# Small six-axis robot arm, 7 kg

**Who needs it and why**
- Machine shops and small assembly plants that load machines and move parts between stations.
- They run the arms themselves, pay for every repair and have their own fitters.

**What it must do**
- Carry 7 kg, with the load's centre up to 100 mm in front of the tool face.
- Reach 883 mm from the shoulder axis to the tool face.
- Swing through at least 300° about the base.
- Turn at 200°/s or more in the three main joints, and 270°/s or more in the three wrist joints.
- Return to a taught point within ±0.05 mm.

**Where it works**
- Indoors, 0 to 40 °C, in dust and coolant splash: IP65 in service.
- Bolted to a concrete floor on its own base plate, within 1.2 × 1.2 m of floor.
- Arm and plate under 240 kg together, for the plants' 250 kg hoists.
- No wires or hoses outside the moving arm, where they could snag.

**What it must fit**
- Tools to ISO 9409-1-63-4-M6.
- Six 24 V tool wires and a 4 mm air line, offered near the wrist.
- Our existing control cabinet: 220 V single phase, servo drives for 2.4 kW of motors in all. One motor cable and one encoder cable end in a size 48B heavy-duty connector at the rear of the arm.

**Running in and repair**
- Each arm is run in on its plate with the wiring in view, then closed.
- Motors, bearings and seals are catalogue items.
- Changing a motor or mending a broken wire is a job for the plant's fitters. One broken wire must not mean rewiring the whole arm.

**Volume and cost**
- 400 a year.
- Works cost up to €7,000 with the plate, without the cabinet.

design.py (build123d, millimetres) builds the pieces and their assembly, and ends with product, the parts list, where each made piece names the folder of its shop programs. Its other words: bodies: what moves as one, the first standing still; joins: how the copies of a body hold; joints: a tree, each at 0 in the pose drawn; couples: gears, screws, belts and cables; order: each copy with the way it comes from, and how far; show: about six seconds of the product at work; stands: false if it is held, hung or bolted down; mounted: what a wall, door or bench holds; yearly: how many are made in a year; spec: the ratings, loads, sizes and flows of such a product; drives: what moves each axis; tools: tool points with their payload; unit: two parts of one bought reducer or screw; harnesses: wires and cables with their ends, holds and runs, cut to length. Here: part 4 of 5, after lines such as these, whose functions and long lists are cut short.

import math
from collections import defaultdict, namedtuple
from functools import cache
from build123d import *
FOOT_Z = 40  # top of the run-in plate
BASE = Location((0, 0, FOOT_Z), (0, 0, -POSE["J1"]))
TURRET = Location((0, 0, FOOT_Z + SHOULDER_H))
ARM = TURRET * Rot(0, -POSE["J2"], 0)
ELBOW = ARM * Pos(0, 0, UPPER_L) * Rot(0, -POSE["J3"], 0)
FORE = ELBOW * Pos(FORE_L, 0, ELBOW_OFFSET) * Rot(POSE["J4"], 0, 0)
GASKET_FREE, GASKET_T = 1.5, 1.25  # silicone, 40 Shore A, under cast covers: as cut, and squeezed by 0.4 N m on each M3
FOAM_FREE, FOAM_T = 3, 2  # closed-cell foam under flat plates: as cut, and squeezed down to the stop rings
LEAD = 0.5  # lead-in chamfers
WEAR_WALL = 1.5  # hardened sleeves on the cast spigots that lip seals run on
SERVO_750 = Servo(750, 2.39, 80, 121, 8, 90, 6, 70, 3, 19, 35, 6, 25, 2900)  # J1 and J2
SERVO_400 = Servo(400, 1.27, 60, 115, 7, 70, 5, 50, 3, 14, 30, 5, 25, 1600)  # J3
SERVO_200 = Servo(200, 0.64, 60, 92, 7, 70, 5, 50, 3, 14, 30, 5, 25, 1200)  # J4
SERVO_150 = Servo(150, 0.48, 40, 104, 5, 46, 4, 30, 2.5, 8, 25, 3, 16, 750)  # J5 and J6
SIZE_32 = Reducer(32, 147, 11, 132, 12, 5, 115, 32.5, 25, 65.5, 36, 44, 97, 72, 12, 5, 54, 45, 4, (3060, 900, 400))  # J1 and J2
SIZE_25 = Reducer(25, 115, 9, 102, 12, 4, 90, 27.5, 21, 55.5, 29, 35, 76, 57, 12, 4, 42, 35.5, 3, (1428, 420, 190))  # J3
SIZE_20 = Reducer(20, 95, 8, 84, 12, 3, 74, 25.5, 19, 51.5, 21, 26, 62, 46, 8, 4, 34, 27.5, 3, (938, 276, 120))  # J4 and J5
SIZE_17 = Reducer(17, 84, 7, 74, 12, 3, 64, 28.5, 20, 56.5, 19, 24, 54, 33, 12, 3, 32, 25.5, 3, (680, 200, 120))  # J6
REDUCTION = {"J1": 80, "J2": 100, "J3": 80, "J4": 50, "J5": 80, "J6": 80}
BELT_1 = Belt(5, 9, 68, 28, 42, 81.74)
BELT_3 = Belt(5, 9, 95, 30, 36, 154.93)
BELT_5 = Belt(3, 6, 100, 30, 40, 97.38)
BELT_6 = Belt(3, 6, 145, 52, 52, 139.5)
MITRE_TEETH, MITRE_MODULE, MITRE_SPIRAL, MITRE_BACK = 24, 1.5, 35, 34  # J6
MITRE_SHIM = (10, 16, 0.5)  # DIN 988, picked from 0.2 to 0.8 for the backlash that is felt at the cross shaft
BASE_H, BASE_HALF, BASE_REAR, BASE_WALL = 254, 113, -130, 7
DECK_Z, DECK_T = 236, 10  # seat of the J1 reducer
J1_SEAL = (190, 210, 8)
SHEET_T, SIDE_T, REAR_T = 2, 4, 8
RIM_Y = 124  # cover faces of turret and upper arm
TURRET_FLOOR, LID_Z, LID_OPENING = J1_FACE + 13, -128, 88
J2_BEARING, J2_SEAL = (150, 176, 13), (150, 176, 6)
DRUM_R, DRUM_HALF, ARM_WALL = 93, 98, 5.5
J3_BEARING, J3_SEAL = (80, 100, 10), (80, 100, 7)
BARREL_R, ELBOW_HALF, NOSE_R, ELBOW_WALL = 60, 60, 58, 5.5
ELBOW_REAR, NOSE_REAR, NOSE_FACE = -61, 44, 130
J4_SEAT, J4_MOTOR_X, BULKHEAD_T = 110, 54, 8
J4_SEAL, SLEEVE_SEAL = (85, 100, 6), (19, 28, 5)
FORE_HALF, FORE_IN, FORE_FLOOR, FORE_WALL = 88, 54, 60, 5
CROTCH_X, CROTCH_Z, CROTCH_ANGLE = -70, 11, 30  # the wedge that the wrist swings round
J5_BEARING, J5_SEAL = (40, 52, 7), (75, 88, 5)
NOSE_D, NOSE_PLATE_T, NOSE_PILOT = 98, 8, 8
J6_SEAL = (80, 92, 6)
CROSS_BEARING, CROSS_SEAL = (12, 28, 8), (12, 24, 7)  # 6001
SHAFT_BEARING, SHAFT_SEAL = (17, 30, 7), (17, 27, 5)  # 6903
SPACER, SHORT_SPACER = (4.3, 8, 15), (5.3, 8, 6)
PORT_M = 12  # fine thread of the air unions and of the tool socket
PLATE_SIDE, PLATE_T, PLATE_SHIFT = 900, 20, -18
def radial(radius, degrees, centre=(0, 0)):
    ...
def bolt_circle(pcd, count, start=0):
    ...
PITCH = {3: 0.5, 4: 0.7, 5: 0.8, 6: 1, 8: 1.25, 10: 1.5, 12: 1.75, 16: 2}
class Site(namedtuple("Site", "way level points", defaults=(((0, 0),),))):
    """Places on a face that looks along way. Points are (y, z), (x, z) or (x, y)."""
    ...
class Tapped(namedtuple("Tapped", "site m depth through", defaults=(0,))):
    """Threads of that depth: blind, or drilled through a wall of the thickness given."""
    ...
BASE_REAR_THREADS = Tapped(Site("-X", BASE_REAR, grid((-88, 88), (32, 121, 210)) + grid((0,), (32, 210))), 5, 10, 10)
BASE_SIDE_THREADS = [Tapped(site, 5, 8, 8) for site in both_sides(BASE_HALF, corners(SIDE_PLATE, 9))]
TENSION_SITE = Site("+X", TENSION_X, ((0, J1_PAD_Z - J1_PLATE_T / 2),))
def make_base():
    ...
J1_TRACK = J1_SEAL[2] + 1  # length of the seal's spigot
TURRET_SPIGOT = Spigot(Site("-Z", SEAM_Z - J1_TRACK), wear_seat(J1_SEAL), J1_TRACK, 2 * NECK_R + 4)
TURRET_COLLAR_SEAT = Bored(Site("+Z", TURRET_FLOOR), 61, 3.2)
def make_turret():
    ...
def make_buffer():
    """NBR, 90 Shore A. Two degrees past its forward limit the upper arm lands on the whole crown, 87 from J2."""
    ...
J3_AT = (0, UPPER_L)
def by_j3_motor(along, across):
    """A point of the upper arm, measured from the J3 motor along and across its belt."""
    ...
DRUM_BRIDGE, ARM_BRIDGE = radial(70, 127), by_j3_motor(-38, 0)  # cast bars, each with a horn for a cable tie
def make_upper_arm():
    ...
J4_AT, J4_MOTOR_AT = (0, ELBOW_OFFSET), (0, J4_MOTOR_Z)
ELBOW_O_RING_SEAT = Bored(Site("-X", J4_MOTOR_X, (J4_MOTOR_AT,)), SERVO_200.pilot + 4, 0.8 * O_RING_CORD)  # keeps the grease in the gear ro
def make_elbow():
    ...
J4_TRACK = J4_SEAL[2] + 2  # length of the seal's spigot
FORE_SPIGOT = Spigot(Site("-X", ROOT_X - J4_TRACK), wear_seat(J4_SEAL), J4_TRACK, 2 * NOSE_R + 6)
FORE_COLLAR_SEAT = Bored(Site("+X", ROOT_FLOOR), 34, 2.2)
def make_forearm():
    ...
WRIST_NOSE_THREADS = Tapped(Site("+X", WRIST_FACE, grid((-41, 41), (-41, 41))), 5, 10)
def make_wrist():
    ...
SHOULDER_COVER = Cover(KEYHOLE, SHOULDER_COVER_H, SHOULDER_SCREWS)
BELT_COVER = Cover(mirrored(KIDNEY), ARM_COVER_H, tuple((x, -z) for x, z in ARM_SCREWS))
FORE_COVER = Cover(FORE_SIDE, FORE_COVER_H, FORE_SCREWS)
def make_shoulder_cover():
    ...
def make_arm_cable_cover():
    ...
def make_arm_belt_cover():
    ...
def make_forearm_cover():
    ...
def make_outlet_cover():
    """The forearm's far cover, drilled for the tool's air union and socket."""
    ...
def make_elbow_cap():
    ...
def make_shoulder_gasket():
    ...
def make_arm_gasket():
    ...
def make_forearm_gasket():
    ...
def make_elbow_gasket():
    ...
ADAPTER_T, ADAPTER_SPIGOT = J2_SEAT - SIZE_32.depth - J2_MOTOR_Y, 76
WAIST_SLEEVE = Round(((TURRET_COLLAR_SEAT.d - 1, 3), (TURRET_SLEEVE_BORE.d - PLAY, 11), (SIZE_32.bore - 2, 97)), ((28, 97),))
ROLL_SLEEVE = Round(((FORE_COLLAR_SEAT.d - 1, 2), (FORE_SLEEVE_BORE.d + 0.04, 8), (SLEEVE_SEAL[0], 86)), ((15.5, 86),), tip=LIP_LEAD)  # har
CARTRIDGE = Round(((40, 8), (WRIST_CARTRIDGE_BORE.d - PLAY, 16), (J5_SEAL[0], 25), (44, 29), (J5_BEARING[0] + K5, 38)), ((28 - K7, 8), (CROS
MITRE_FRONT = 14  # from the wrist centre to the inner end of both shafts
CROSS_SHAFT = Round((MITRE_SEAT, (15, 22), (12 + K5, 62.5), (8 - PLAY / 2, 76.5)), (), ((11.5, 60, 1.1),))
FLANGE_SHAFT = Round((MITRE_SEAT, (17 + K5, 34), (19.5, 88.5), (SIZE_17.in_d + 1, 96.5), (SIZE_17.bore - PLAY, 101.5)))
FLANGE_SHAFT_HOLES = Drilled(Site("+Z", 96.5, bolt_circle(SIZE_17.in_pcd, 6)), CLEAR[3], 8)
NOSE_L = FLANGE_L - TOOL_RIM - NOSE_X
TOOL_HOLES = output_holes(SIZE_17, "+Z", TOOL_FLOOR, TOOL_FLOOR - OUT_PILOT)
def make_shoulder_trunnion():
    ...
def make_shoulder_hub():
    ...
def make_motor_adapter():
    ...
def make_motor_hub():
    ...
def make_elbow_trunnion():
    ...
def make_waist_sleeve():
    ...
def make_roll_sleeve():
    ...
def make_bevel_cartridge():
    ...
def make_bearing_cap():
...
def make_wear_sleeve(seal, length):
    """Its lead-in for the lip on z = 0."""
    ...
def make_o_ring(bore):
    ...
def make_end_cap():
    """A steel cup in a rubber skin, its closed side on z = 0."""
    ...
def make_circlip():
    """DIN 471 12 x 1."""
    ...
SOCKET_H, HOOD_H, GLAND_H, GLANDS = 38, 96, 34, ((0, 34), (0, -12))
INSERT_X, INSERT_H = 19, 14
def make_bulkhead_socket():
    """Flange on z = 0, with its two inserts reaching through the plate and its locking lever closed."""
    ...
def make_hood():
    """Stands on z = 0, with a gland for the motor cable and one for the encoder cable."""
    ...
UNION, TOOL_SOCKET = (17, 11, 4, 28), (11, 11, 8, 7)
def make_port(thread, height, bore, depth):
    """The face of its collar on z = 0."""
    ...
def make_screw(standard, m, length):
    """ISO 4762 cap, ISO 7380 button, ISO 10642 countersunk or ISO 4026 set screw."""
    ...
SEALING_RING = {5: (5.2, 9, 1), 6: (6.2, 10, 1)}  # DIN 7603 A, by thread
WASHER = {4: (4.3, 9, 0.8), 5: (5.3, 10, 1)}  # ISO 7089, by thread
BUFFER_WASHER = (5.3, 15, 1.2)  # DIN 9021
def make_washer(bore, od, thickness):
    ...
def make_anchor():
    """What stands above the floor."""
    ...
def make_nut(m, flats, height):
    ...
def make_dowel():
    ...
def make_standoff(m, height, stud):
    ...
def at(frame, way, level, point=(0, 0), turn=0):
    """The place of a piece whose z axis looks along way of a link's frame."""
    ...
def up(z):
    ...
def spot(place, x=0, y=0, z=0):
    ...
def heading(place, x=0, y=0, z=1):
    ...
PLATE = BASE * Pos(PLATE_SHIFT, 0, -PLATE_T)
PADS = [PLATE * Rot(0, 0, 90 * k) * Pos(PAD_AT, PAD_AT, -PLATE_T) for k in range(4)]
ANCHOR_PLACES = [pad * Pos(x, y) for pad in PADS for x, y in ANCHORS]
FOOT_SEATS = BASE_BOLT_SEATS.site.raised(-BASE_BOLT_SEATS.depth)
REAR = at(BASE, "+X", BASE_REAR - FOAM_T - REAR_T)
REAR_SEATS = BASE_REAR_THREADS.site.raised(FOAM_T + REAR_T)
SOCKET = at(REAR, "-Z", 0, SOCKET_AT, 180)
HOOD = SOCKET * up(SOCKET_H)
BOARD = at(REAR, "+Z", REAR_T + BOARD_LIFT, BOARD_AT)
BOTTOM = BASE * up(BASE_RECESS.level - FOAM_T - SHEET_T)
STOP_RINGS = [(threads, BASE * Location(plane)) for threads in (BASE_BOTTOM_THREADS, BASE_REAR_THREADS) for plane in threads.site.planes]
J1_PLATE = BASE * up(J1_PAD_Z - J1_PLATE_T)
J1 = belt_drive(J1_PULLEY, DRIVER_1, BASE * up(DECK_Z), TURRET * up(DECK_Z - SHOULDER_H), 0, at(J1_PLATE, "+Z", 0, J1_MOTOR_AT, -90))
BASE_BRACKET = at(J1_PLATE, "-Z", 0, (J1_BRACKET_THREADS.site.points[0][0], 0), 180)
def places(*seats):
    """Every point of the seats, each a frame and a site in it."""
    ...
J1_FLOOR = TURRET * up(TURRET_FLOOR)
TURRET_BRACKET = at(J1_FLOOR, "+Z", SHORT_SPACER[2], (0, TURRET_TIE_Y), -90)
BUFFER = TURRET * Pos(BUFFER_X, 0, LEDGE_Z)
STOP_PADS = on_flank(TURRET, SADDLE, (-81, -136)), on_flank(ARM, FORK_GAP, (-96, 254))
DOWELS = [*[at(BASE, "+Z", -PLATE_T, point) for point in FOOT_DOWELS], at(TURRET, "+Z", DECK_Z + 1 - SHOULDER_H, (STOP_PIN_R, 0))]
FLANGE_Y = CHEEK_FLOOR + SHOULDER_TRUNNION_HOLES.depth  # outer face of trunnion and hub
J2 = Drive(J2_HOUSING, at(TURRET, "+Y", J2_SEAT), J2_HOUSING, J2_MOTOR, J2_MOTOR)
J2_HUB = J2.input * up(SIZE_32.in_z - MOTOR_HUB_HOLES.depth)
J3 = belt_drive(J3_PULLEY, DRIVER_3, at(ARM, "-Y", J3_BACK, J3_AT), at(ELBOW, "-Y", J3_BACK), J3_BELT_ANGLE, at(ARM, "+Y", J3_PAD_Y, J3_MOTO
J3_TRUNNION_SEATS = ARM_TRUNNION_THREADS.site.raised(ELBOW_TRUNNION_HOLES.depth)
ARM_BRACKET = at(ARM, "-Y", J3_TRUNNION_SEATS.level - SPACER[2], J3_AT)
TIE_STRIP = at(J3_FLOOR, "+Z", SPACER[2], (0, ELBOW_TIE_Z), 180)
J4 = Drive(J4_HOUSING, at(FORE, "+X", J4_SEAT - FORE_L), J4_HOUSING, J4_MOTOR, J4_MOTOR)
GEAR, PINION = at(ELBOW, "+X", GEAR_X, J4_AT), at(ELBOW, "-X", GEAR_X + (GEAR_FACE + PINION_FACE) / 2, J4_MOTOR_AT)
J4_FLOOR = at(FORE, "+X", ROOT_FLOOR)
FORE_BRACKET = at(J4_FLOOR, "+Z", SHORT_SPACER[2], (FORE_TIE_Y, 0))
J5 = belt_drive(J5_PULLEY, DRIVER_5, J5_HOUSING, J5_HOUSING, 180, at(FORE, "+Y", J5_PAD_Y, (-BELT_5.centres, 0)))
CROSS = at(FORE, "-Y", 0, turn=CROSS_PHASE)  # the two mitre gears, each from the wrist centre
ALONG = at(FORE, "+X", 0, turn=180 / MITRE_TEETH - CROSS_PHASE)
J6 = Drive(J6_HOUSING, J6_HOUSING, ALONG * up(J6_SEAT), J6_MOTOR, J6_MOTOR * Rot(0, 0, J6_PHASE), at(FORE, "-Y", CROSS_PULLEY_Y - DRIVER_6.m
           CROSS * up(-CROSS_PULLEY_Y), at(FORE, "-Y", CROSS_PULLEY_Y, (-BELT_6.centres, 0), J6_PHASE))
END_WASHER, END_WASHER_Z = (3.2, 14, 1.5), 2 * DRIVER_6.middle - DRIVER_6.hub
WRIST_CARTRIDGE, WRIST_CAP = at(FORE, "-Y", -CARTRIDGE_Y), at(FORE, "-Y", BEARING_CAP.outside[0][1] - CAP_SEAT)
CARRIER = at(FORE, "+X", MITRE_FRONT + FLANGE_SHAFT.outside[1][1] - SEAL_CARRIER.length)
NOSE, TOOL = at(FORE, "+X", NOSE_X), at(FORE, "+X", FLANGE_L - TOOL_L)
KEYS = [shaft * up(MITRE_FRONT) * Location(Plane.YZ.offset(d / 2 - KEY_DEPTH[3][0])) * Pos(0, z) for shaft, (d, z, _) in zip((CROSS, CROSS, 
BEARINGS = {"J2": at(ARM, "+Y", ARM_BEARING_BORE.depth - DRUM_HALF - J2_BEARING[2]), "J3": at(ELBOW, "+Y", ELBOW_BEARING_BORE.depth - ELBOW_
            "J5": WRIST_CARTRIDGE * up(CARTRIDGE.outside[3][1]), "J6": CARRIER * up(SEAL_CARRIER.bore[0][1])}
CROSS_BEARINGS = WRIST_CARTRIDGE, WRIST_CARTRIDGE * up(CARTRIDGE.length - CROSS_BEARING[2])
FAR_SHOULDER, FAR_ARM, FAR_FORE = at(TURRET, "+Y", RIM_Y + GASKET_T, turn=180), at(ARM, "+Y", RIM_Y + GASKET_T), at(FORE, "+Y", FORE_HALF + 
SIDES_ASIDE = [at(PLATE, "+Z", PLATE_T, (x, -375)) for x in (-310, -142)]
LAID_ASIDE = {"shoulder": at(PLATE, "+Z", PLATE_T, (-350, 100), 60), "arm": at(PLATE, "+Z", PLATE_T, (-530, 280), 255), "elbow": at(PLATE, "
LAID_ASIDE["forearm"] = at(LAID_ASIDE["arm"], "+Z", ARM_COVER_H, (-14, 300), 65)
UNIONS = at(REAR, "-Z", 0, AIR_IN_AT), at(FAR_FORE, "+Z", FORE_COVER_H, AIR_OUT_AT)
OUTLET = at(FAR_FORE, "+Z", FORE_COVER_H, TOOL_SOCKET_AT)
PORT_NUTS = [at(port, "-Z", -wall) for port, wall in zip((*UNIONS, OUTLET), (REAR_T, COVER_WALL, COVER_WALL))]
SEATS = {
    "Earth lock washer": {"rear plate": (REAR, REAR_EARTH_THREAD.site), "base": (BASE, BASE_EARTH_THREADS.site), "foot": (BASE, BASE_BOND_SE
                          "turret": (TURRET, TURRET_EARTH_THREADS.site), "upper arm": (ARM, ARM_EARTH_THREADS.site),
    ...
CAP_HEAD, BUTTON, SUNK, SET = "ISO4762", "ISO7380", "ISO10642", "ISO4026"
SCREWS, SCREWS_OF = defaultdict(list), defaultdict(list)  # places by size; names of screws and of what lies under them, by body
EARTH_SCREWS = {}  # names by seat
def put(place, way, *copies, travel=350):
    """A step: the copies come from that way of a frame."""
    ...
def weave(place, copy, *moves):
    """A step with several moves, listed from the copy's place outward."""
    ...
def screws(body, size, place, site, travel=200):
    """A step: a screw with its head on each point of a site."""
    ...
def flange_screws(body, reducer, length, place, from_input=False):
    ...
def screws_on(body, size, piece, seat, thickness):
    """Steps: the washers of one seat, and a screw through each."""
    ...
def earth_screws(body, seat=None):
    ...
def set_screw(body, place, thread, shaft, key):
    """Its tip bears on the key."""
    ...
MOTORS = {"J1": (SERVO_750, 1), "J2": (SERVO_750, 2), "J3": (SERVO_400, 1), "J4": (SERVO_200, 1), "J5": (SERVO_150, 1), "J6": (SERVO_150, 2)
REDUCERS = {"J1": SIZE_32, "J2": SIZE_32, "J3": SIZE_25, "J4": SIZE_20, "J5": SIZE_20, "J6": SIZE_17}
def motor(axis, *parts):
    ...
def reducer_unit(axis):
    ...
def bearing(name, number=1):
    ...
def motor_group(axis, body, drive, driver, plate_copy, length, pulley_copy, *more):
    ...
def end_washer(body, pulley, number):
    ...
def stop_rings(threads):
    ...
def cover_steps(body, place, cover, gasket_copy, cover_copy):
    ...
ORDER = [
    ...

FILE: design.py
    motor_group("J5", "forearm", J5, DRIVER_5, "Wrist motor plate-1", 12, "J5 motor pulley-1"),
    put(FORE, "+Y", "@J5 motor"),
    {"put": ["J5 belt-1"], "in_place": "wound"},  # endless: slipped over the pulleys while the motor is slid in
    *screws_on("forearm", (CAP_HEAD, 4, 14), "Washer M4", "J5", WASHER[4][2]),
    # J6
    {"group": "carrier", "steps": [{"put": ["Seal carrier-1"]}, put(CARRIER, "+Z", *bearing("Shaft bearing")), put(CARRIER, "-Z", "J6 O-ring-1")]},
    {"group": "J6 reducer", "steps": [
        {"put": reducer_unit("J6")},
        put(ALONG, "-Z", "Flange shaft-1"),
        screws("J6 input", (CAP_HEAD, 3, 12), ALONG * up(MITRE_FRONT), Site("-Z", FLANGE_SHAFT.outside[2][1], FLANGE_SHAFT_HOLES.site.points)),
        put(ALONG, "-Z", "@carrier"),  # pressed by a sleeve on the inner ring, through the seal's empty seat
        put(ALONG, "-Z", "Shaft seal-1"),
        put(ALONG, "-Z", "Mitre shim-2"),
        put(ALONG, "+X", "Key-3"),
        put(ALONG, "-Z", "Right mitre gear-1"),
        set_screw("J6 input", ALONG, MITRE_THREAD, 10, 3)]},
    {"group": "nose", "steps": [
        {"put": ["Wrist nose-1"]},
        put(NOSE, "+Z", "@J6 reducer"),
        flange_screws("wrist", SIZE_17, 14, J6.housing),
        put(NOSE, "+Z", "J6 seal-1"),
        put(NOSE, "+Z", "Tool flange-1"),
        screws("flange", (CAP_HEAD, 3, 14), TOOL, TOOL_HOLES.site),
        put(NOSE, "+Z", "End cap-1")]},
    {**weave(NOSE, "@nose", (0, 0, 5), (0, 0, 300)), "lead": 200, "at": spot(NOSE)},  # turned as it seats, so that the spiral teeth roll into mesh
    screws("wrist", (CAP_HEAD, 5, 16), FORE, WRIST_NOSE_THREADS.site.raised(NOSE_PLATE_T)),
    weave(CROSS, "Key-2", (5, 0, 0), (0, 0, 60)),
    {"group": "cross pulley", "steps": [{"put": ["J6 pulley-2"]}, set_screw("cross shaft", J6.pulley, DRIVER_6.thread, SERVO_150.shaft, SERVO_150.key)]},
    put(CROSS, "+Z", "@cross pulley"),
    *end_washer("cross shaft", J6.pulley, 2),
    motor_group("J6", "forearm", J6, DRIVER_6, "Wrist motor plate-2", 12, "J6 pulley-1", *end_washer("J6 rotor", J6.driver, 1)),
    put(FORE, "-Y", "@J6 motor"),
    {"put": ["J6 belt-1"], "in_place": "wound"},  # endless: it goes on together with the cross shaft's pulley
    *screws_on("forearm", (CAP_HEAD, 4, 14), "Washer M4", "J6", WASHER[4][2]),
    # connector plate; its two harnesses are plugged through the side windows
    {"group": "rear plate", "steps": [
        {"put": ["Rear plate-1"]},
        put(SOCKET, "+Z", "Bulkhead socket-1"),
        screws("base", (CAP_HEAD, 6, 12), SOCKET, Site("+Z", 5, SOCKET_SCREWS), 65),
        put(REAR, "+Z", *[f"Standoff-{k + 1}" for k in range(4)]),
        put(REAR, "+Z", "Battery board-1"),
        screws("base", (BUTTON, 3, 6), BOARD, Site("+Z", BOARD_T, BOARD_SCREWS)),
        put(REAR, "-Z", "Air union-1"),
        put(REAR, "+Z", "Port nut-1"),
        *earth_screws("base", "rear plate")]},
    put(BASE, "-X", "Rear gasket-1"),
    stop_rings(BASE_REAR_THREADS),
    put(BASE, "-X", "@rear plate"),
    screws("base", (CAP_HEAD, 5, 20), BASE, REAR_SEATS.without(6)),
    weave(BASE, *screws("base", (CAP_HEAD, 5, 20), BASE, REAR_SEATS.only(6))["put"], (-50, 0, 0), (0, 30, 0), (-150, 0, 0)),  # behind the locking lever
    # plates and covers
    *[put(BASE, threads.site.way, f"Side gasket-{number}") for number, threads in enumerate(BASE_SIDE_THREADS, 1)],
    put(ELBOW, "-X", "Elbow gasket-1"),
    *cover_steps("turret", FAR_SHOULDER, SHOULDER_COVER, "Shoulder gasket-2", "Shoulder cover-2"),
    *cover_steps("upper arm", FAR_ARM, BELT_COVER, "Arm gasket-2", "Arm belt cover-1"),
    {"group": "outlet cover", "steps": [{"put": ["Outlet cover-1"]}, put(FAR_FORE, "+Z", "Air union-2", "Tool socket-1"), put(FAR_FORE, "-Z", "Port nut-2", "Port nut-3")]},
    *cover_steps("forearm", FAR_FORE, FORE_COVER, "Forearm gasket-2", "@outlet cover"),
    put(TURRET, "-Y", "Shoulder gasket-1", "Arm gasket-1"),
    put(FORE, "-Y", "Forearm gasket-1"),
    put(HOOD, "+Z", "Hood-1"),
    put(PLATE, "+Z", "Shoulder cover-1", "Arm cable cover-1", travel=8),
    put(PLATE, "+Z", "Forearm cover-1", travel=50),
    put(PLATE, "+Z", "Side plate-1", "Side plate-2", "Elbow cap-1", travel=50),
]

if __name__ == "__main__":
    servos, sizes = {servo for servo, _ in MOTORS.values()}, set(REDUCERS.values())
    stators, brakes, encoders, rotors = ({servo: make(servo) for servo in servos} for make in (make_servo_stator, make_servo_brake, make_servo_encoder, make_servo_rotor))
    housings, outputs, inputs = ({size: make(size) for size in sizes} for make in (make_reducer_housing, make_reducer_output, make_reducer_input))
    screw = {size: make_screw(*size) for size in SCREWS}
    floor_pad, anchor, anchor_nut, anchor_washer, foot_washer = make_floor_pad(), make_anchor(), make_nut(16, 24, 14.8), make_washer(17, 30, 3), make_washer(13, 24, 2.5)
    side_plate, side_gasket, wrist_motor_plate = make_side_plate(), make_side_gasket(), make_wrist_motor_plate()
    shoulder_cover, step_bracket, stop_pad, dowel = make_shoulder_cover(), make_step_bracket(), make_stop_pad(), make_dowel()
    shoulder_gasket, arm_gasket, forearm_gasket = make_shoulder_gasket(), make_arm_gasket(), make_forearm_gasket()
    union, port_nut, short_spacer, shim = make_port(*UNION), make_nut(PORT_M, 18, 6), make_washer(*SHORT_SPACER), make_washer(*MITRE_SHIM)
    washer_m4, washer_m5, buffer_washer = make_washer(*WASHER[4]), make_washer(*WASHER[5]), make_washer(*BUFFER_WASHER)
    standoff, spacer, washer, key = make_standoff(3, BOARD_LIFT, STUD_L), make_washer(*SPACER), make_washer(*END_WASHER), parallel_key(3, 10)
    earth_washer, stop_ring, plug_ring = make_washer(*EARTH_WASHER), make_washer(*STOP_RING), make_washer(*SEALING_RING[6])
    cross_outer, cross_inner = make_bearing_ring(CROSS_BEARING, True), make_bearing_ring(CROSS_BEARING, False)
    j2_seal, j6_pulley = make_shaft_seal(J2_SEAL), DRIVER_6.finished()
    assembly = Compound(children=[
        PLATE * make_stand_plate(),  # Stand plate-1
        *[place * floor_pad for place in PADS],  # Floor pad
        *[place * anchor for place in ANCHOR_PLACES],  # Anchor
        *[place * up(PLATE_T) * anchor_washer for place in ANCHOR_PLACES],  # Anchor washer
        *[place * up(PLATE_T + 3) * anchor_nut for place in ANCHOR_PLACES],  # Anchor nut
        *[BASE * Location(plane) * foot_washer for plane in FOOT_SEATS.planes],  # Foot washer
        BASE * make_base(),  # Base-1
        BOTTOM * make_bottom_plate(),  # Bottom plate-1
        BOTTOM * up(SHEET_T + FOAM_T - FOAM_FREE) * make_bottom_gasket(),  # Bottom gasket-1
        *[at(BASE, "-Y", y) * side_gasket for y in (-BASE_HALF, BASE_HALF + FOAM_FREE)],  # Side gasket
        *[place * side_plate for place in SIDES_ASIDE],  # Side plate
        REAR * make_rear_plate(),  # Rear plate-1
        REAR * up(REAR_T + FOAM_T - FOAM_FREE) * make_rear_gasket(),  # Rear gasket-1
        SOCKET * make_bulkhead_socket(),  # Bulkhead socket-1
        HOOD * make_hood(),  # Hood-1
        *[REAR * Location(plane) * standoff for plane in REAR_BOARD_THREADS.site.planes],  # Standoff
        BOARD * make_battery_board(),  # Battery board-1
        *[place * earth_washer for place in places(*SEATS["Earth lock washer"].values())],  # Earth lock washer
        *[place * washer_m4 for place in places(*SEATS["Washer M4"].values())],  # Washer M4
        *[place * washer_m5 for place in places(*SEATS["Washer M5"].values())],  # Washer M5
        *[place * buffer_washer for place in places(*SEATS["Buffer washer"].values())],  # Buffer washer
        *[place * short_spacer for place in places(*SEATS["Short spacer"].values())],  # Short spacer
        *[place * dowel for place in DOWELS],  # Dowel pin
        *[place * stop_pad for place in STOP_PADS],  # Stop pad
        *[place * union for place in UNIONS],  # Air union
        *[place * port_nut for place in PORT_NUTS],  # Port nut
        *[place * stop_ring for _, place in STOP_RINGS],  # Stop ring
        BASE * Location(TENSION_SITE.plane) * make_washer(*SEALING_RING[5]),  # Sealing ring M5-1
        *[place * plug_ring for place in places(*SEATS["Sealing ring M6"].values())],  # Sealing ring M6
        J1.housing * housings[SIZE_32],  # J1 reducer housing-1
        J1.output * outputs[SIZE_32],  # J1 reducer output-1
        J1.input * inputs[SIZE_32],  # J1 reducer input-1
        J1.motor * stators[SERVO_750],  # Stator 750 W-1
        J1.motor * brakes[SERVO_750],  # Brake 750 W-1
        J1.motor * encoders[SERVO_750],  # Encoder 750 W-1
        J1.rotor * rotors[SERVO_750],  # Rotor 750 W-1
        J1.pulley * make_j1_pulley(),  # J1 pulley-1
        J1.driver * DRIVER_1.finished(),  # J1 motor pulley-1
        J1.belt * make_belt(BELT_1),  # J1 belt-1
        J1_PLATE * make_j1_motor_plate(),  # J1 motor plate-1
        BASE_BRACKET * make_angle_bracket(),  # Angle bracket-1
        at(BASE, "-Z", BASE_H) * make_shaft_seal(J1_SEAL),  # J1 seal-1
        BASE * up(DECK_Z) * make_stop_segment(),  # Stop segment-1
        TURRET * make_turret(),  # Turret-1
        at(TURRET, "+Z", TURRET_SPIGOT.site.level) * make_wear_sleeve(J1_SEAL, J1_TRACK),  # J1 wear sleeve-1
        at(J1_FLOOR, "-Z", WAIST_SLEEVE.outside[0][1] - TURRET_COLLAR_SEAT.depth) * make_waist_sleeve(),  # Waist sleeve-1
        TURRET_BRACKET * step_bracket,  # Step bracket-1
        TURRET * up(LID_Z) * make_turret_lid(),  # Turret lid-1
        BUFFER * make_buffer(),  # Buffer-1
        at(TURRET, "-Y", FLANGE_Y) * make_shoulder_hub(),  # Shoulder hub-1
        at(TURRET, "+Y", -FLANGE_Y) * make_shoulder_trunnion(),  # Shoulder trunnion-1
        at(TURRET, "-Y", -FLANGE_Y) * make_shoulder_bracket(),  # Shoulder bracket-1
        *[at(TURRET, "-Y", y) * shoulder_gasket for y in (-RIM_Y, RIM_Y + GASKET_FREE)],  # Shoulder gasket
        LAID_ASIDE["shoulder"] * shoulder_cover,  # Shoulder cover-1
        FAR_SHOULDER * shoulder_cover,  # Shoulder cover-2
        ARM * make_upper_arm(),  # Upper arm-1
        J2.housing * housings[SIZE_32],  # J2 reducer housing-1
        J2.output * outputs[SIZE_32],  # J2 reducer output-1
        J2.input * inputs[SIZE_32],  # J2 reducer input-1
        J2.motor * stators[SERVO_750],  # Stator 750 W-2
        J2.motor * brakes[SERVO_750],  # Brake 750 W-2
        J2.motor * encoders[SERVO_750],  # Encoder 750 W-2
        J2.rotor * rotors[SERVO_750],  # Rotor 750 W-2
        J2.motor * make_motor_adapter(),  # Motor adapter-1
        J2.motor * up(ADAPTER_T + 3) * make_o_ring(73.5),  # J2 O-ring-1
        J2_HUB * make_motor_hub(),  # Motor hub-1
        BEARINGS["J2"] * make_bearing_ring(J2_BEARING, True),  # J2 bearing outer ring-1
        BEARINGS["J2"] * make_bearing_ring(J2_BEARING, False),  # J2 bearing inner ring-1
        at(ARM, "+Y", -DRUM_HALF) * j2_seal,  # J2 seal-1
        at(ARM, "-Y", DRUM_HALF) * j2_seal,  # J2 seal-2
        *[at(ARM, "-Y", y) * arm_gasket for y in (-RIM_Y, RIM_Y + GASKET_FREE)],  # Arm gasket
        LAID_ASIDE["arm"] * make_arm_cable_cover(),  # Arm cable cover-1
        FAR_ARM * make_arm_belt_cover(),  # Arm belt cover-1
        J3.housing * housings[SIZE_25],  # J3 reducer housing-1
        J3.output * outputs[SIZE_25],  # J3 reducer output-1
        J3.input * inputs[SIZE_25],  # J3 reducer input-1
        J3.motor * stators[SERVO_400],  # Stator 400 W-1
        J3.motor * brakes[SERVO_400],  # Brake 400 W-1
        J3.motor * encoders[SERVO_400],  # Encoder 400 W-1
        J3.rotor * rotors[SERVO_400],  # Rotor 400 W-1
        J3.pulley * make_j3_pulley(),  # J3 pulley-1
        J3.driver * DRIVER_3.finished(),  # J3 motor pulley-1
        J3.belt * make_belt(BELT_3),  # J3 belt-1
        J3.motor * make_j3_motor_plate(),  # J3 motor plate-1
        at(ARM, "+Y", J3_TRUNNION_SEATS.level, J3_AT) * make_elbow_trunnion(),  # Elbow trunnion-1
        *[place * spacer for place in places(*SEATS["Spacer"].values())],  # Spacer
        ARM_BRACKET * make_elbow_bracket(),  # Elbow bracket-1
        ELBOW * make_elbow(),  # Elbow-1
        BEARINGS["J3"] * make_bearing_ring(J3_BEARING, True),  # J3 bearing outer ring-1
        BEARINGS["J3"] * make_bearing_ring(J3_BEARING, False),  # J3 bearing inner ring-1
        at(ELBOW, "+Y", -ELBOW_HALF) * make_shaft_seal(J3_SEAL),  # J3 seal-1
        TIE_STRIP * make_tie_strip(),  # Tie strip-1
        at(ELBOW, "-X", ELBOW_REAR) * make_elbow_gasket(),  # Elbow gasket-1
        LAID_ASIDE["elbow"] * make_elbow_cap(),  # Elbow cap-1
        J4.housing * housings[SIZE_20],  # J4 reducer housing-1
        J4.output * outputs[SIZE_20],  # J4 reducer output-1
        J4.input * inputs[SIZE_20],  # J4 reducer input-1
        J4.motor * stators[SERVO_200],  # Stator 200 W-1
        J4.motor * brakes[SERVO_200],  # Brake 200 W-1
        J4.motor * encoders[SERVO_200],  # Encoder 200 W-1
        J4.rotor * rotors[SERVO_200],  # Rotor 200 W-1
        GEAR * make_roll_gear(),  # Roll gear-1
        PINION * make_roll_pinion(),  # Roll pinion-1
        at(ELBOW, "-X", NOSE_FACE, J4_AT) * make_shaft_seal(J4_SEAL),  # J4 seal-1
        at(ELBOW, "+X", J4_MOTOR_X + BULKHEAD_T - SLEEVE_SEAL[2], J4_AT) * make_shaft_seal(SLEEVE_SEAL),  # Sleeve seal-1
        J4.motor * up(ELBOW_O_RING_SEAT.depth / 2) * make_o_ring(SERVO_200.pilot),  # J4 O-ring-1
        FORE * make_forearm(),  # Forearm-1
        at(FORE, "+X", FORE_SPIGOT.site.level) * make_wear_sleeve(J4_SEAL, J4_TRACK),  # J4 wear sleeve-1
        at(J4_FLOOR, "-Z", ROLL_SLEEVE.outside[0][1] - FORE_COLLAR_SEAT.depth) * make_roll_sleeve(),  # Roll sleeve-1
        FORE_BRACKET * step_bracket,  # Step bracket-2
        at(FORE, "+X", CROTCH_X) * make_fork_lid(),  # Fork lid-1
        *[at(FORE, "-Y", y) * forearm_gasket for y in (-FORE_HALF, FORE_HALF + GASKET_FREE)],  # Forearm gasket
        LAID_ASIDE["forearm"] * make_forearm_cover(),  # Forearm cover-1
        FAR_FORE * make_outlet_cover(),  # Outlet cover-1
        OUTLET * make_port(*TOOL_SOCKET),  # Tool socket-1
        J5.housing * housings[SIZE_20],  # J5 reducer housing-1
        J5.output * outputs[SIZE_20],  # J5 reducer output-1
        J5.input * inputs[SIZE_20],  # J5 reducer input-1
        J5.motor * stators[SERVO_150],  # Stator 150 W-1
        J5.motor * brakes[SERVO_150],  # Brake 150 W-1
        J5.motor * encoders[SERVO_150],  # Encoder 150 W-1
        J5.rotor * rotors[SERVO_150],  # Rotor 150 W-1
        J5.pulley * make_j5_pulley(),  # J5 pulley-1
        J5.driver * DRIVER_5.finished(),  # J5 motor pulley-1
        J5.belt * make_belt(BELT_5),  # J5 belt-1
        J5.motor * wrist_motor_plate,  # Wrist motor plate-1
        WRIST_CAP * make_bearing_cap(),  # Bearing cap-1
        BEARINGS["J5"] * make_bearing_ring(J5_BEARING, True),  # J5 bearing outer ring-1
        BEARINGS["J5"] * make_bearing_ring(J5_BEARING, False),  # J5 bearing inner ring-1
        at(FORE, "-Y", -FORE_IN - LEAD) * make_shaft_seal(J5_SEAL),  # J5 seal-1
        FORE * make_wrist(),  # Wrist-1
        WRIST_CARTRIDGE * make_bevel_cartridge(),  # Bevel cartridge-1
        *[place * cross_outer for place in CROSS_BEARINGS],  # Cross bearing outer ring
        *[place * cross_inner for place in CROSS_BEARINGS],  # Cross bearing inner ring
        at(WRIST_CARTRIDGE, "-Z", CARTRIDGE.bore[1][1] - LEAD) * make_shaft_seal(CROSS_SEAL),  # Cross seal-1
        CROSS * up(MITRE_FRONT) * make_cross_shaft(),  # Cross shaft-1
        CROSS * up(MITRE_FRONT + CROSS_SHAFT.grooves[0][1]) * make_circlip(),  # Circlip-1
        *[place * key for place in KEYS],  # Key
        CROSS * make_mitre_gear(-1),  # Left mitre gear-1
        ALONG * make_mitre_gear(1),  # Right mitre gear-1
        *[place * up(MITRE_BACK) * shim for place in (CROSS, ALONG)],  # Mitre shim
        ALONG * up(MITRE_FRONT) * make_flange_shaft(),  # Flange shaft-1
        BEARINGS["J6"] * make_bearing_ring(SHAFT_BEARING, True),  # Shaft bearing outer ring-1
        BEARINGS["J6"] * make_bearing_ring(SHAFT_BEARING, False),  # Shaft bearing inner ring-1
        CARRIER * make_seal_carrier(),  # Seal carrier-1
        at(CARRIER, "-Z", LEAD + SHAFT_SEAL[2]) * make_shaft_seal(SHAFT_SEAL),  # Shaft seal-1
        CARRIER * up(3) * make_o_ring(37.5),  # J6 O-ring-1
        J6.housing * housings[SIZE_17],  # J6 reducer housing-1
        J6.output * outputs[SIZE_17],  # J6 reducer output-1
        J6.input * inputs[SIZE_17],  # J6 reducer input-1
        J6.motor * stators[SERVO_150],  # Stator 150 W-2
        J6.motor * brakes[SERVO_150],  # Brake 150 W-2
        J6.motor * encoders[SERVO_150],  # Encoder 150 W-2
        J6.rotor * rotors[SERVO_150],  # Rotor 150 W-2
        J6.motor * wrist_motor_plate,  # Wrist motor plate-2
        *[place * j6_pulley for place in (J6.driver, J6.pulley)],  # J6 pulley
        *[place * up(END_WASHER_Z) * washer for place in (J6.driver, J6.pulley)],  # End washer
        J6.belt * make_belt(BELT_6),  # J6 belt-1
        NOSE * make_wrist_nose(),  # Wrist nose-1
        at(NOSE, "-Z", NOSE_L) * make_shaft_seal(J6_SEAL),  # J6 seal-1
        TOOL * make_tool_flange(),  # Tool flange-1
        at(TOOL, "-Z", TOOL_HOLES.site.level) * make_end_cap(),  # End cap-1
        *[place * screw[CAP_HEAD, 3, 6] for place in SCREWS[CAP_HEAD, 3, 6]],  # Cap screw M3x6
        *[place * screw[CAP_HEAD, 3, 12] for place in SCREWS[CAP_HEAD, 3, 12]],  # Cap screw M3x12
        *[place * screw[CAP_HEAD, 3, 14] for place in SCREWS[CAP_HEAD, 3, 14]],  # Cap screw M3x14
        *[place * screw[CAP_HEAD, 3, 16] for place in SCREWS[CAP_HEAD, 3, 16]],  # Cap screw M3x16
        *[place * screw[CAP_HEAD, 4, 10] for place in SCREWS[CAP_HEAD, 4, 10]],  # Cap screw M4x10
        *[place * screw[CAP_HEAD, 4, 12] for place in SCREWS[CAP_HEAD, 4, 12]],  # Cap screw M4x12
        *[place * screw[CAP_HEAD, 4, 14] for place in SCREWS[CAP_HEAD, 4, 14]],  # Cap screw M4x14
        *[place * screw[CAP_HEAD, 4, 16] for place in SCREWS[CAP_HEAD, 4, 16]],  # Cap screw M4x16
        *[place * screw[CAP_HEAD, 4, 25] for place in SCREWS[CAP_HEAD, 4, 25]],  # Cap screw M4x25
        *[place * screw[CAP_HEAD, 4, 30] for place in SCREWS[CAP_HEAD, 4, 30]],  # Cap screw M4x30
        *[place * screw[CAP_HEAD, 5, 14] for place in SCREWS[CAP_HEAD, 5, 14]],  # Cap screw M5x14
        *[place * screw[CAP_HEAD, 5, 16] for place in SCREWS[CAP_HEAD, 5, 16]],  # Cap screw M5x16
        *[place * screw[CAP_HEAD, 5, 20] for place in SCREWS[CAP_HEAD, 5, 20]],  # Cap screw M5x20

        *[place * screw[CAP_HEAD, 5, 25] for place in SCREWS[CAP_HEAD, 5, 25]],  # Cap screw M5x25
        *[place * screw[CAP_HEAD, 5, 35] for place in SCREWS[CAP_HEAD, 5, 35]],  # Cap screw M5x35
        *[place * screw[CAP_HEAD, 6, 12] for place in SCREWS[CAP_HEAD, 6, 12]],  # Cap screw M6x12
        *[place * screw[CAP_HEAD, 6, 16] for place in SCREWS[CAP_HEAD, 6, 16]],  # Cap screw M6x16
        *[place * screw[CAP_HEAD, 6, 20] for place in SCREWS[CAP_HEAD, 6, 20]],  # Cap screw M6x20
        *[place * screw[CAP_HEAD, 12, 35] for place in SCREWS[CAP_HEAD, 12, 35]],  # Cap screw M12x35
        *[place * screw[BUTTON, 3, 6] for place in SCREWS[BUTTON, 3, 6]],  # Button screw M3x6
        *[place * screw[BUTTON, 4, 8] for place in SCREWS[BUTTON, 4, 8]],  # Button screw M4x8
        *[place * screw[BUTTON, 4, 10] for place in SCREWS[BUTTON, 4, 10]],  # Button screw M4x10
        *[place * screw[BUTTON, 5, 8] for place in SCREWS[BUTTON, 5, 8]],  # Button screw M5x8
        *[place * screw[BUTTON, 5, 10] for place in SCREWS[BUTTON, 5, 10]],  # Button screw M5x10
        *[place * screw[BUTTON, 5, 16] for place in SCREWS[BUTTON, 5, 16]],  # Button screw M5x16
        *[place * screw[BUTTON, 6, 8] for place in SCREWS[BUTTON, 6, 8]],  # Button screw M6x8
        *[place * screw[SUNK, 10, 35] for place in SCREWS[SUNK, 10, 35]],  # Countersunk screw M10x35
        *[place * screw[SET, 3, 6] for place in SCREWS[SET, 3, 6]],  # Set screw M3x6
        *[place * screw[SET, 4, 5] for place in SCREWS[SET, 4, 5]],  # Set screw M4x5
    ])

# ================================================================ wiring
AMPS = {750: 4.2, 400: 2.6, 200: 1.6, 150: 1.4}  # rated phase current by motor
ARM_AXES, WRIST_AXES = ("J2", "J3"), ("J4", "J5", "J6")
# Conductors and their colours. Single wires are fine-stranded, in PTFE, and lie loose, so that they slide on each other as a joint turns.
# Their ties are closed with each joint at mid-travel, and a slack braid keeps them off the brackets and sleeves of J1 and J4.
PHASES = {"U": "red", "V": "yellow", "W": "black", "PE": "green-yellow"}
BRAKE = {"BK+": "orange", "BK-": "yellow"}
SUPPLY = {"5V": "red", "0V": "black"}
BACKUP = {"VBAT": "orange", "GND": "white"}
DATA = {"SD+": "yellow", "SD-": "orange", "SCREEN": "screen"}  # a screened twisted pair, its screen on a pin of its own all the way to the driver
TOOL_LINES = {"24V": "red", "0V": "black", "OUT1": "yellow", "OUT2": "orange", "IN1": "white", "IN2": "brown"}


def conductors(users, *groups):
    return [(user, name, colour) for user in users for group in groups for name, colour in group.items()]


TOOL_WIRES = conductors(["TOOL"], TOOL_LINES)
PINS = {"power": conductors(MOTORS, PHASES, BRAKE), "signal": conductors(MOTORS, SUPPLY, DATA) + TOOL_WIRES, "battery": conductors(MOTORS, BACKUP), "tool": TOOL_WIRES,
        **{f"{axis} motor": conductors([axis], PHASES, BRAKE) for axis in MOTORS}, **{f"{axis} encoder": conductors([axis], SUPPLY, BACKUP, DATA) for axis in MOTORS},
        "X1": conductors(ARM_AXES, PHASES), "X2": conductors(WRIST_AXES, PHASES), "X3": conductors(ARM_AXES + WRIST_AXES, BRAKE),
        "X4": conductors(ARM_AXES, SUPPLY, BACKUP, DATA) + TOOL_WIRES, "X5": conductors(WRIST_AXES, SUPPLY, BACKUP, DATA),
        "X6": conductors(WRIST_AXES, PHASES), "X7": conductors(WRIST_AXES, SUPPLY, BACKUP, DATA), "X8": conductors(WRIST_AXES, BRAKE) + TOOL_WIRES}
# Plug pairs: X1 to X5 behind the base's side plates, X6 to X8 in the upper arm's knee. No two at one place are alike, and each passes the waist sleeve.
POWER_PAIRS, SIGNAL_PAIRS, KNEE_PAIRS = ("X1", "X2", "X3"), ("X4", "X5"), ("X6", "X7", "X8", "hose")
PAIRS = {**{name: (plug, "base", at(BASE, "+Y", 22, (-45, z))) for name, plug, z in (
             ("X1", "Micro-Fit 2x4", 152), ("X2", "Micro-Fit 2x6", 137), ("X3", "Micro-Fit 2x5", 122), ("X4", "DF11 2x10", 107), ("X5", "DF11 2x11", 92))},
         **{name: (plug, "upper arm", at(ARM, "-Y", -48, (x, z))) for name, plug, x, z in (
             ("X6", "Micro-Fit 2x6", -84, 131), ("X7", "DF11 2x11", -80, 117), ("X8", "DF11 2x6", -106, 110), ("hose", "fitting", -106, 128))}}


def tie(copy, place, point, along):
    return {"tie": copy, "at": spot(place, *point), "along": heading(place, *along)}


def on_arm(point, y):
    return spot(ARM, point[0], y, point[1])


def insert_end(name, x, *earths):
    """The back of one of the bulkhead socket's inserts: contacts in rows of four, and at its ends the terminals of the leading earth contact."""
    count = len(PINS[name])
    middle = (math.ceil(count / 4) - 1) / 2
    pins = {**{str(k + 1): (6 * (k % 4 - 1.5), 6 * (k // 4 - middle)) for k in range(count)}, **{pin: (0, y) for pin, y in zip(earths, (-40, 40))}}
    return {name: {"on": "Bulkhead socket-1", "by": "ferrule", "at": spot(SOCKET, x, 0, -INSERT_H), "out": heading(SOCKET, z=-1),
                   "pins": {pin: spot(SOCKET, x + u, v, -INSERT_H) for pin, (u, v) in pins.items()}}}


def earth_end(seat, number, x, y):
    place = places(SEATS["Earth lock washer"][seat])[number]
    return {"on": EARTH_SCREWS[seat][number], "by": "ring M5", "at": spot(place), "out": heading(place, x, y, 0), "row": heading(place)}


def pair_ends(names, mates, side):
    """The halves of plug pairs toward the supply (side -1) or away from it (1), which mate with those of the harness named."""
    return {name: {"by": plug, "at": spot(place), "out": heading(place, z=side), "row": heading(place, 1, 0, 0), "body": body, "mates": f"{mates}.{name}"}
            for name, (plug, body, place) in PAIRS.items() if name in names}


def air_end(number):
    place = UNIONS[number - 1]
    return {"on": f"Air union-{number}", "by": "fitting", "at": spot(place, z=-UNION[0]), "out": heading(place, z=-1)}


def motor_ends(axis, drive):
    servo = MOTORS[axis][0]
    return {f"{axis} {name}": {"on": motor(axis, "Stator" if servo.frame == 80 else "Encoder")[0], "by": plug, "keyed": f"sleeve marked {axis}",
                               "at": spot(drive.motor * Location(mouth)), "out": heading(drive.motor * Location(mouth)), "row": heading(drive.motor * Location(mouth), 1, 0, 0)}
            for name, (plug, mouth) in zip(("motor", "encoder"), servo_sockets(servo))}


def later(step, things):
    """Ends that are plugged, or holds that are closed, after another step than their harness is laid."""
    return {name: {**thing, "after": step} for name, thing in things.items()}


def strap(one, other):
    return ["PE", f"{one}.1", f"{other}.1", "AWG18 PTFE flex green-yellow"]


def harness(name, after, ends, holds, runs, earths=(), hose=()):
    """Each conductor runs between the two ends that have a pin for it."""
    found, wires, pairs = defaultdict(list), list(earths), {}
    for end in ends:
        for pin, conductor in enumerate(PINS.get(end, ()), 1):
            found[conductor].append((end, str(pin)))
    for (user, line, colour), (start, stop) in found.items():
        net = line if line in BACKUP else f"{user}_{line}"
        if line in DATA:
            cable = pairs.setdefault(user, {"kind": "2x0.08 screened twisted pair robot cable", "d": 2.6, "from": start[0], "to": stop[0], "cores": []})
            cable["cores"].append([net, start[1], stop[1], colour, 0.02])
        elif line in PHASES:
            amps = AMPS[MOTORS[user][0].watts]
            wires.append([net, ".".join(start), ".".join(stop), f"AWG{20 if amps > 3 else 22} PTFE flex 600 V {colour}", amps * (line != "PE")])
        else:
            amps = 0.4 if line in BRAKE or user == "TOOL" else 0.12 if line in SUPPLY else 0.001
            wires.append([net, ".".join(start), ".".join(stop), f"AWG{24 if line in BRAKE else 26} PTFE flex 600 V {colour}", amps])
    hoses = [{"kind": "orange PU hose 4x2.5", "d": 4, "from": hose[0], "to": hose[1]}] if hose else []
    return {"name": name, "after": after, "ends": ends, "holds": holds, "runs": runs, "wires": wires, "cables": [*pairs.values(), *hoses]}


def taped_on_j1(z):
    return {"by": "tape", "on": "Stator 750 W-1", "at": spot(J1.motor, 43, -5, z), "along": heading(J1.motor, 0, 1, 0)}


ARM_WIRED, WRIST_BUILT = EARTH_SCREWS["upper arm"][-1], "J6 belt-1"
POWER_INLET = harness(
    "Power inlet", "@rear plate",
    {**insert_end("power", INSERT_X, "PE1", "PE2"), **pair_ends(POWER_PAIRS, "Body", -1), "J1 motor": motor_ends("J1", J1)["J1 motor"],
     "plate earth": earth_end("rear plate", 0, -1, 0), "base earth": earth_end("base", 1, 1, -1)},
    {"gather": {"at": spot(BASE, -75, -53, 126), "along": heading(BASE, 1, 0, 0)}, "J1": taped_on_j1(-50)},
    [["power", 48, "gather"], ["gather", 85, "X1"], ["gather", 80, "X2"], ["gather", 80, "X3"], ["gather", 160, "J1"], ["J1", 95, spot(BASE, 100, -75, 118), "J1 motor"],
     ["gather", 155, spot(BASE, -60, -45, 90), spot(BASE, -105, -10, 60), "plate earth"], ["gather", 225, spot(BASE, -30, -20, 160), spot(BASE, -28, 60, 168), "base earth"]],
    [["PE", "power.PE1", "base earth.1", "AWG16 green-yellow"], ["PE", "power.PE2", "plate earth.1", "AWG16 green-yellow"]])
SIGNAL_INLET = harness(
    "Signal inlet", "@rear plate",
    {**insert_end("signal", -INSERT_X), "battery": {"board": "Battery board-1", "ref": "J1"}, **pair_ends(SIGNAL_PAIRS, "Body", -1), "J1 encoder": motor_ends("J1", J1)["J1 encoder"]},
    {"gather": {"at": spot(BASE, -78, -20, 106), "along": heading(BASE, 1, -0.2, -0.3)}, "J1": taped_on_j1(-64)},
    [["signal", 48, "gather"], ["battery", 85, spot(BASE, -97, 10, 102), "gather"], ["gather", 55, "X4"], ["gather", 57, "X5"],
     ["gather", 165, spot(BASE, 0, -42, 94), "J1"], ["J1", 115, spot(BASE, 112, -66, 112), spot(BASE, 100, -80, 134), "J1 encoder"]])
BODY_HARNESS = harness(
    "Body", EARTH_SCREWS["turret"][-1],
    {**later("@rear plate", {**pair_ends(POWER_PAIRS, "Power inlet", 1), **pair_ends(SIGNAL_PAIRS, "Signal inlet", 1), "air": air_end(1)}),
     "base earth": earth_end("base", 0, 1, 1), "turret earth in": earth_end("turret", 0, 0, 1), "turret earth out": earth_end("turret", 1, 0, 1),
     **later(ARM_WIRED, {**motor_ends("J2", J2), **motor_ends("J3", J3), **pair_ends(KNEE_PAIRS, "Forearm", -1), "arm earth": earth_end("upper arm", 0, 0, -1)})},
    {"foot": {"at": spot(BASE, -32, 58, 54), "along": heading(BASE, 0.2, -0.3, -1)},
     "base": tie("Angle bracket-1", BASE_BRACKET, (WIDE_STRIP.heel + 7.5, 0, ANGLE_H - TIE_END), (0, 0, -1)),
     "turret": tie("Step bracket-1", TURRET_BRACKET, (STEP_WAIST_X, 0, STEP_H + 7.5), (1, 0, 0)),
     **later(ARM_WIRED, {"shoulder": tie("Shoulder bracket-1", TURRET, (0, -FLANGE_Y - SHEET_T - 7.2, -56), (-0.2, 0, 1)),
                         "drum": {"tie": "Upper arm-1", "at": on_arm(radial(-14, 127, DRUM_BRIDGE), -53), "along": heading(ARM, 0, 1, 0)}}),
     "neck": {"at": on_arm(radial(98, 132), -14), "along": heading(ARM, -0.6, 0, 0.8)}},
    [["X1", 120, "foot"], ["X2", 105, "foot"], ["X3", 90, "foot"], ["X4", 75, "foot"], ["X5", 57, "foot"],
     ["air", 125, spot(BASE, -60, 74, 82), "foot"], ["base earth", 80, "foot"],
     ["foot", 105, spot(BASE, -12, 24, 23), "base"],
     {"via": ["base", 350, spot(BASE, z=180), spot(BASE, z=265), "turret"], "cover": "braid"},  # twists along J1
     ["turret", 85, spot(TURRET, -18, -90, -124), "turret earth in"],
     ["turret", 134, spot(TURRET, 0, -92, -134), spot(TURRET, 0, -118, -110), "shoulder"], ["turret earth out", 95, "shoulder"],
     ["shoulder", 180, spot(TURRET, -26, -124, -16), spot(TURRET, -50, -104, 22), "drum"],  # loops behind the J2 motor
     ["drum", 95, on_arm(radial(80, 135), -16), on_arm(radial(84, 128), -2), "J2 motor"], ["drum", 145, on_arm(radial(72, 108), -28), on_arm(radial(82, 110), -10), "J2 encoder"],
     ["drum", 64, "neck"], ["neck", 80, "X6"], ["neck", 65, "X7"], ["neck", 75, "X8"], ["neck", 90, "hose"],
     ["neck", 150, spot(ARM, -62, -30, 145), spot(ARM, -58, -50, 180), "J3 motor"], ["neck", 175, spot(ARM, -90, -24, 150), spot(ARM, -86, -50, 188), "J3 encoder"],
     ["neck", 180, spot(ARM, -118, -40, 142), "arm earth"]],
    [strap("base earth", "turret earth in"), strap("turret earth out", "arm earth")], ("air", "hose"))
FOREARM_HARNESS = harness(
    "Forearm", EARTH_SCREWS["forearm"][-1],
    {**pair_ends(KNEE_PAIRS, "Body", 1),
     "arm earth": earth_end("upper arm", 1, 1, 0), "elbow earth in": earth_end("elbow", 0, -1, 0.3), "elbow earth out": earth_end("elbow", 1, -1, 0.3),
     "forearm earth": earth_end("forearm", 0, 0, -1),
     **later("@J4 motor", motor_ends("J4", J4)), **later(WRIST_BUILT, {**motor_ends("J5", J5), **motor_ends("J6", J6)}), "air": air_end(2),
     "tool": {"on": "Tool socket-1", "by": "solder", "at": spot(OUTLET, z=-TOOL_SOCKET[0]), "out": heading(OUTLET, z=-1),
              "pins": {str(k): spot(OUTLET, *point, -TOOL_SOCKET[0]) for k, point in enumerate(bolt_circle(5, len(TOOL_LINES)), 1)}}},
    {"knee": {"at": spot(ARM, -80, -92, 160), "along": heading(ARM, 0.15, -0.15, 1)},
     "arm": {"tie": "Upper arm-1", "at": on_arm(by_j3_motor(-25, 0), -97), "along": heading(J3.belt, -1, 0, 0)},
     "trunnion": tie("Elbow bracket-1", ARM_BRACKET, (*radial(26, 240), -5.8), (*radial(1, 60), 0)),
     "elbow": tie("Tie strip-1", TIE_STRIP, (NARROW_STRIP.heel - BRACKET_T - 5.8, 0, ELBOW_TIE_H - TIE_END), (0, 0, -1)),
     "forearm": tie("Step bracket-2", FORE_BRACKET, (STEP_WAIST_X, 0, STEP_H + 5.2), (1, 0, 0)),
     **later(WRIST_BUILT, {"J6": tie("Brake 150 W-2", J6.motor, (0, 23, -70), (0, 0, 1))})},
    [["X6", 50, "knee"], ["X7", 70, "knee"], ["X8", 80, "knee"], ["hose", 65, "knee"], ["knee", 71, "arm"], ["arm earth", 50, "arm"], ["arm", 110, "trunnion"],
     ["trunnion", 160, spot(ELBOW, -4, -88, 2), spot(ELBOW, -20, -48, 15), "elbow"],  # twists along J3
     ["elbow", 105, spot(ELBOW, -52, 22, 18), spot(ELBOW, -68, 14, -8), "J4 motor"], ["elbow", 150, spot(ELBOW, -54, 18, 20), spot(ELBOW, -68, 9, 6), "J4 encoder"],
     ["elbow", 105, spot(ELBOW, -32, 28, 41), spot(ELBOW, -30, 38, 24), "elbow earth in"], ["elbow", 105, spot(ELBOW, -26, 28, 42), spot(ELBOW, -24, 38, 28), "elbow earth out"],
     {"via": ["elbow", 345, spot(ELBOW, -22, 18, 36), spot(ELBOW, 40, *J4_AT), spot(ELBOW, 136, *J4_AT), "forearm"], "cover": "braid"},  # twists along J4
     ["forearm", 85, spot(FORE, -165, 72, -6), "J6 motor"], ["forearm", 80, spot(FORE, -165, 66, 6), "J6 encoder"], ["forearm", 70, spot(FORE, -172, 72, -18), "forearm earth"],
     ["forearm", 110, "air"], ["forearm", 115, "tool"], ["forearm", 120, spot(FORE, -165, 66, 20), "J6"],
     ["J6", 100, spot(FORE, -120, -46, 24), "J5 motor"], ["J6", 100, spot(FORE, -114, -44, 14), "J5 encoder"]],
    [strap("arm earth", "elbow earth in"), strap("elbow earth out", "forearm earth")], ("hose", "air"))
# The two ready-made cables go on to the control box, which stands apart.
FLOOR_CABLES = [{"name": name, "after": "Hood-1",
                 "ends": {"gland": {"on": "Hood-1", "by": "lead", "at": spot(HOOD, *gland, HOOD_H + GLAND_H), "out": heading(HOOD)},
                          "box": {"by": "open", "at": spot(BASE, -1100, y, d / 2 - FOOT_Z), "out": heading(BASE, 0.95, -0.3, 0)}},
                 "runs": [["gland", 870, spot(BASE, -620, y / 2 - 105, 80 + gland[1]), "box"]], "cables": [{"kind": kind, "d": d, "from": "gland", "to": "box"}]}
                for name, kind, d, gland, y in (("Motor cable", "black screened servo power cable", 18, GLANDS[0], 180), ("Encoder cable", "black screened encoder cable", 14, GLANDS[1], 215))]

# ================================================================ product
CRIMSON, CHARCOAL = "#c4123f paint", "#26272a paint"
CAST, ALLOY, SHEET = "aluminium A356", "aluminium 6061-T6", "steel DC01"  # the castings are treated to T6 before they are machined
MADE = (
    (CAST, CHARCOAL, ("Base",)),
    (CAST, CRIMSON, ("Turret", "Upper arm", "Elbow", "Forearm", "Wrist", "Shoulder cover", "Arm cable cover", "Arm belt cover", "Forearm cover", "Outlet cover", "Elbow cap")),
    ("silicone", "#f4f4f2 plastic", ("Shoulder gasket", "Arm gasket", "Forearm gasket", "Elbow gasket")),
    ("foam", "black rubber", ("Side gasket", "Bottom gasket", "Rear gasket")),
    (ALLOY, "aluminium", ("Shoulder hub", "Motor adapter", "Bevel cartridge", "Bearing cap", "J1 pulley", "J3 pulley", "J5 pulley", "J3 motor plate", "Wrist motor plate")),
    (ALLOY, "#3a3c42 anodised aluminium", ("Shoulder trunnion", "Elbow trunnion", "Roll sleeve")),
    (ALLOY, "#17181a anodised aluminium", ("Wrist nose",)),
    ("aluminium 7075-T6", "#17181a anodised aluminium", ("Tool flange",)),
    ("acetal (POM)", "white plastic", ("Waist sleeve",)),
    ("rubber NBR", "black rubber", ("Buffer", "Stop pad")),
    ("wear steel 450 HB", "blackened steel", ("Stop segment",)),
    ("steel C45", "blackened steel", ("Motor hub", "Cross shaft", "Flange shaft", "Seal carrier")),
    ("alloy steel 42CrMo4", "bright steel", ("Roll gear", "Roll pinion")),
    ("aluminium 5052-H32", "#141416 paint", ("Side plate", "Rear plate")),
    (SHEET, "#141416 paint", ("Bottom plate", "Turret lid", "Fork lid", "Shoulder bracket", "Elbow bracket")),
    (SHEET, "zinc steel", ("Angle bracket", "Step bracket", "Tie strip")),
    ("mild steel S235", "zinc steel", ("J1 motor plate",)),
    ("mild steel S235", "#4b4a4a paint", ("Stand plate", "Floor pad")),
    ("FR4", "green plastic", ("Battery board",)),
)
# N m: the reducer's rating at 2000 rpm, or 80% of motor x ratio if less. The motors of J2 and J3 give 191 and 97 without end,
# and their reducers bear a mean of 281 and 113 over a cycle.
RATED = {"J1": (153, 395), "J2": (178, 433), "J3": (82, 178), "J4": (33, 73), "J5": (40, 96), "J6": (29, 56)}
PLATED = ((CAP_HEAD, 4, 10), (CAP_HEAD, 4, 14), (CAP_HEAD, 4, 16), (CAP_HEAD, 4, 30), (CAP_HEAD, 5, 16), (CAP_HEAD, 12, 35), (BUTTON, 5, 8))
LINKS = ("base", "turret", "upper arm", "elbow", "forearm", "wrist", "flange")
AXES = {"J1": TURRET, "J2": at(TURRET, "-Y", 0), "J3": at(ELBOW, "-Y", 0), "J4": J4.housing, "J5": at(FORE, "-Y", 0), "J6": J6.housing}


def female(*sets):
    """The tapped holes of a bought part."""
    return [{"male": False, "d": t.m, "pitch": PITCH[t.m], "from": spot(Location(p)), "to": spot(Location(p), z=-t.depth)} for t in sets for p in t.site.planes]


def bought(name, material, finish, grams, **more):
    return {"bought": name, "material": material, "finish": finish, "grams": grams, **more}


def servo_pieces(servo):
    oil_seal = "oil seal, " if servo is SERVO_200 else ""  # its shaft stands in the grease of J4
    name = f"AC servo motor {servo.watts} W 220 V, {servo.torque} N m, {servo.frame} flange, with {oil_seal}24 V brake and absolute encoder"
    end_thread = {"threads": female(Tapped(Site("+Z", servo.shaft_l), 3, 7))} if servo.frame == 40 else {}
    return {f"Stator {servo.watts} W": bought(name, "aluminium", "#1c1d20 paint", 0.55 * servo.grams),
            f"Rotor {servo.watts} W": bought(name, "steel", "bright steel", 0.22 * servo.grams, **end_thread),
            f"Brake {servo.watts} W": bought(name, "steel", "#2a2b2f paint", 0.18 * servo.grams),
            f"Encoder {servo.watts} W": bought(name, "PBT-GF30", "black plastic", 0.05 * servo.grams)}


def reducer_pieces(axis, size):
    name = f"hollow strain wave reducer, high-torque size {size.size}, {REDUCTION[axis]} to 1, with crossed roller output bearing"
    output, shaft, back = reducer_threads(size)
    return {f"{axis} reducer {part}": bought(name, "steel", "bright steel", grams, threads=female(threads))
            for part, grams, threads in zip(("housing", "output", "input"), size.grams, (back, output, shaft))}


def belt_pieces(axis, driver, name, grams):
    belt = driver.belt
    return {f"{axis} belt": bought(f"timing belt {belt.pitch}M, {belt.teeth * belt.pitch} long, {belt.width} wide", "rubber CR", "black rubber", round(belt.teeth * belt.pitch ** 2 * belt.width / 1250)),
            name: bought(f"timing pulley {belt.pitch}M, {belt.driver} teeth, keyed bore {driver.servo.shaft}", "aluminium", "aluminium", grams, threads=female(driver.thread))}


def bearing_pieces(name, sold_as, grams):
    return {f"{name} {ring} ring": bought(sold_as, "bearing steel 100Cr6", "bright steel", share * grams) for ring, share in (("outer", 0.65), ("inner", 0.35))}


def hinge(name, on, moves, place):
    return {"name": name, "type": "hinge", "on": on, "moves": moves, "at": spot(place), "axis": heading(place)}


product = {
    "name": "Six-axis industrial arm, 7 kg",
    "yearly": 400,
    "pieces": {
        **{name: {"folder": name.lower().replace(" ", "_"), "material": material, "finish": finish, **({"inside": "#d8d8d4 paint"} if material == CAST else {})}
           for material, finish, names in MADE for name in names},
        **{name: piece for servo, _ in MOTORS.values() for name, piece in servo_pieces(servo).items()},
        **{name: piece for axis, size in REDUCERS.items() for name, piece in reducer_pieces(axis, size).items()},
        **belt_pieces("J1", DRIVER_1, "J1 motor pulley", 55), **belt_pieces("J3", DRIVER_3, "J3 motor pulley", 72),
        **belt_pieces("J5", DRIVER_5, "J5 motor pulley", 20), **belt_pieces("J6", DRIVER_6, "J6 pulley", 46),
        **bearing_pieces("J2 bearing", "thin section ball bearing, bore 150, outside 176, width 13", 450),
        **bearing_pieces("J3 bearing", "ball bearing 6816-2RS", 150), **bearing_pieces("J5 bearing", "ball bearing 6808-2RS", 33),
        **bearing_pieces("Cross bearing", "ball bearing 6001-2RS", 22), **bearing_pieces("Shaft bearing", "ball bearing 6903-2RS C3", 17),
        **{f"{name} seal": bought("lip seal {} x {} x {} NBR".format(*size), "rubber NBR", "black rubber", round(size[0] * size[2] / 22))
           for name, size in (("J1", J1_SEAL), ("J2", J2_SEAL), ("J3", J3_SEAL), ("J4", J4_SEAL), ("J5", J5_SEAL), ("J6", J6_SEAL), ("Sleeve", SLEEVE_SEAL),
                              ("Cross", CROSS_SEAL), ("Shaft", SHAFT_SEAL))},
        **{f"{axis} wear sleeve": bought(f"shaft wear sleeve {seal[0] - 2 * WEAR_WALL:g} x {seal[0]} x {length}, hardened and plunge ground", "stainless steel 420", "bright steel", grams)
           for axis, seal, length, grams in (("J1", J1_SEAL, J1_TRACK, 61), ("J4", J4_SEAL, J4_TRACK, 24))},
        **{f"{hand} mitre gear": bought(f"hardened spiral mitre gear, {hand.lower()} hand, module {MITRE_MODULE}, {MITRE_TEETH} teeth, keyed bore 10", "steel C45", "blackened steel", 75,
                                        threads=female(MITRE_THREAD)) for hand in ("Left", "Right")},
        "Mitre shim": bought("shim ring DIN 988 10 x 16 x 0.5", "steel", "bright steel", 0.48),
        "Dowel pin": bought("hardened dowel pin 8 m6 x 28", "bearing steel 100Cr6", "bright steel", 11),
        "Key": bought("round-ended key 3 x 3, 10 long", "steel C45", "bright steel", 0.66),
        "Circlip": bought("shaft circlip DIN 471 12 x 1, groove 11.5 x 1.1", "spring steel", "blackened steel", 0.5, flexible=True),
        "J2 O-ring": {"bought": "ORING 73.5x1.5"},
        "J4 O-ring": {"bought": "ORING 50x1.5"},
        "J6 O-ring": {"bought": "ORING 37.5x1.5"},
        "End cap": bought("sealing end cap 26 x 4 NBR", "rubber NBR", "black rubber", 3),
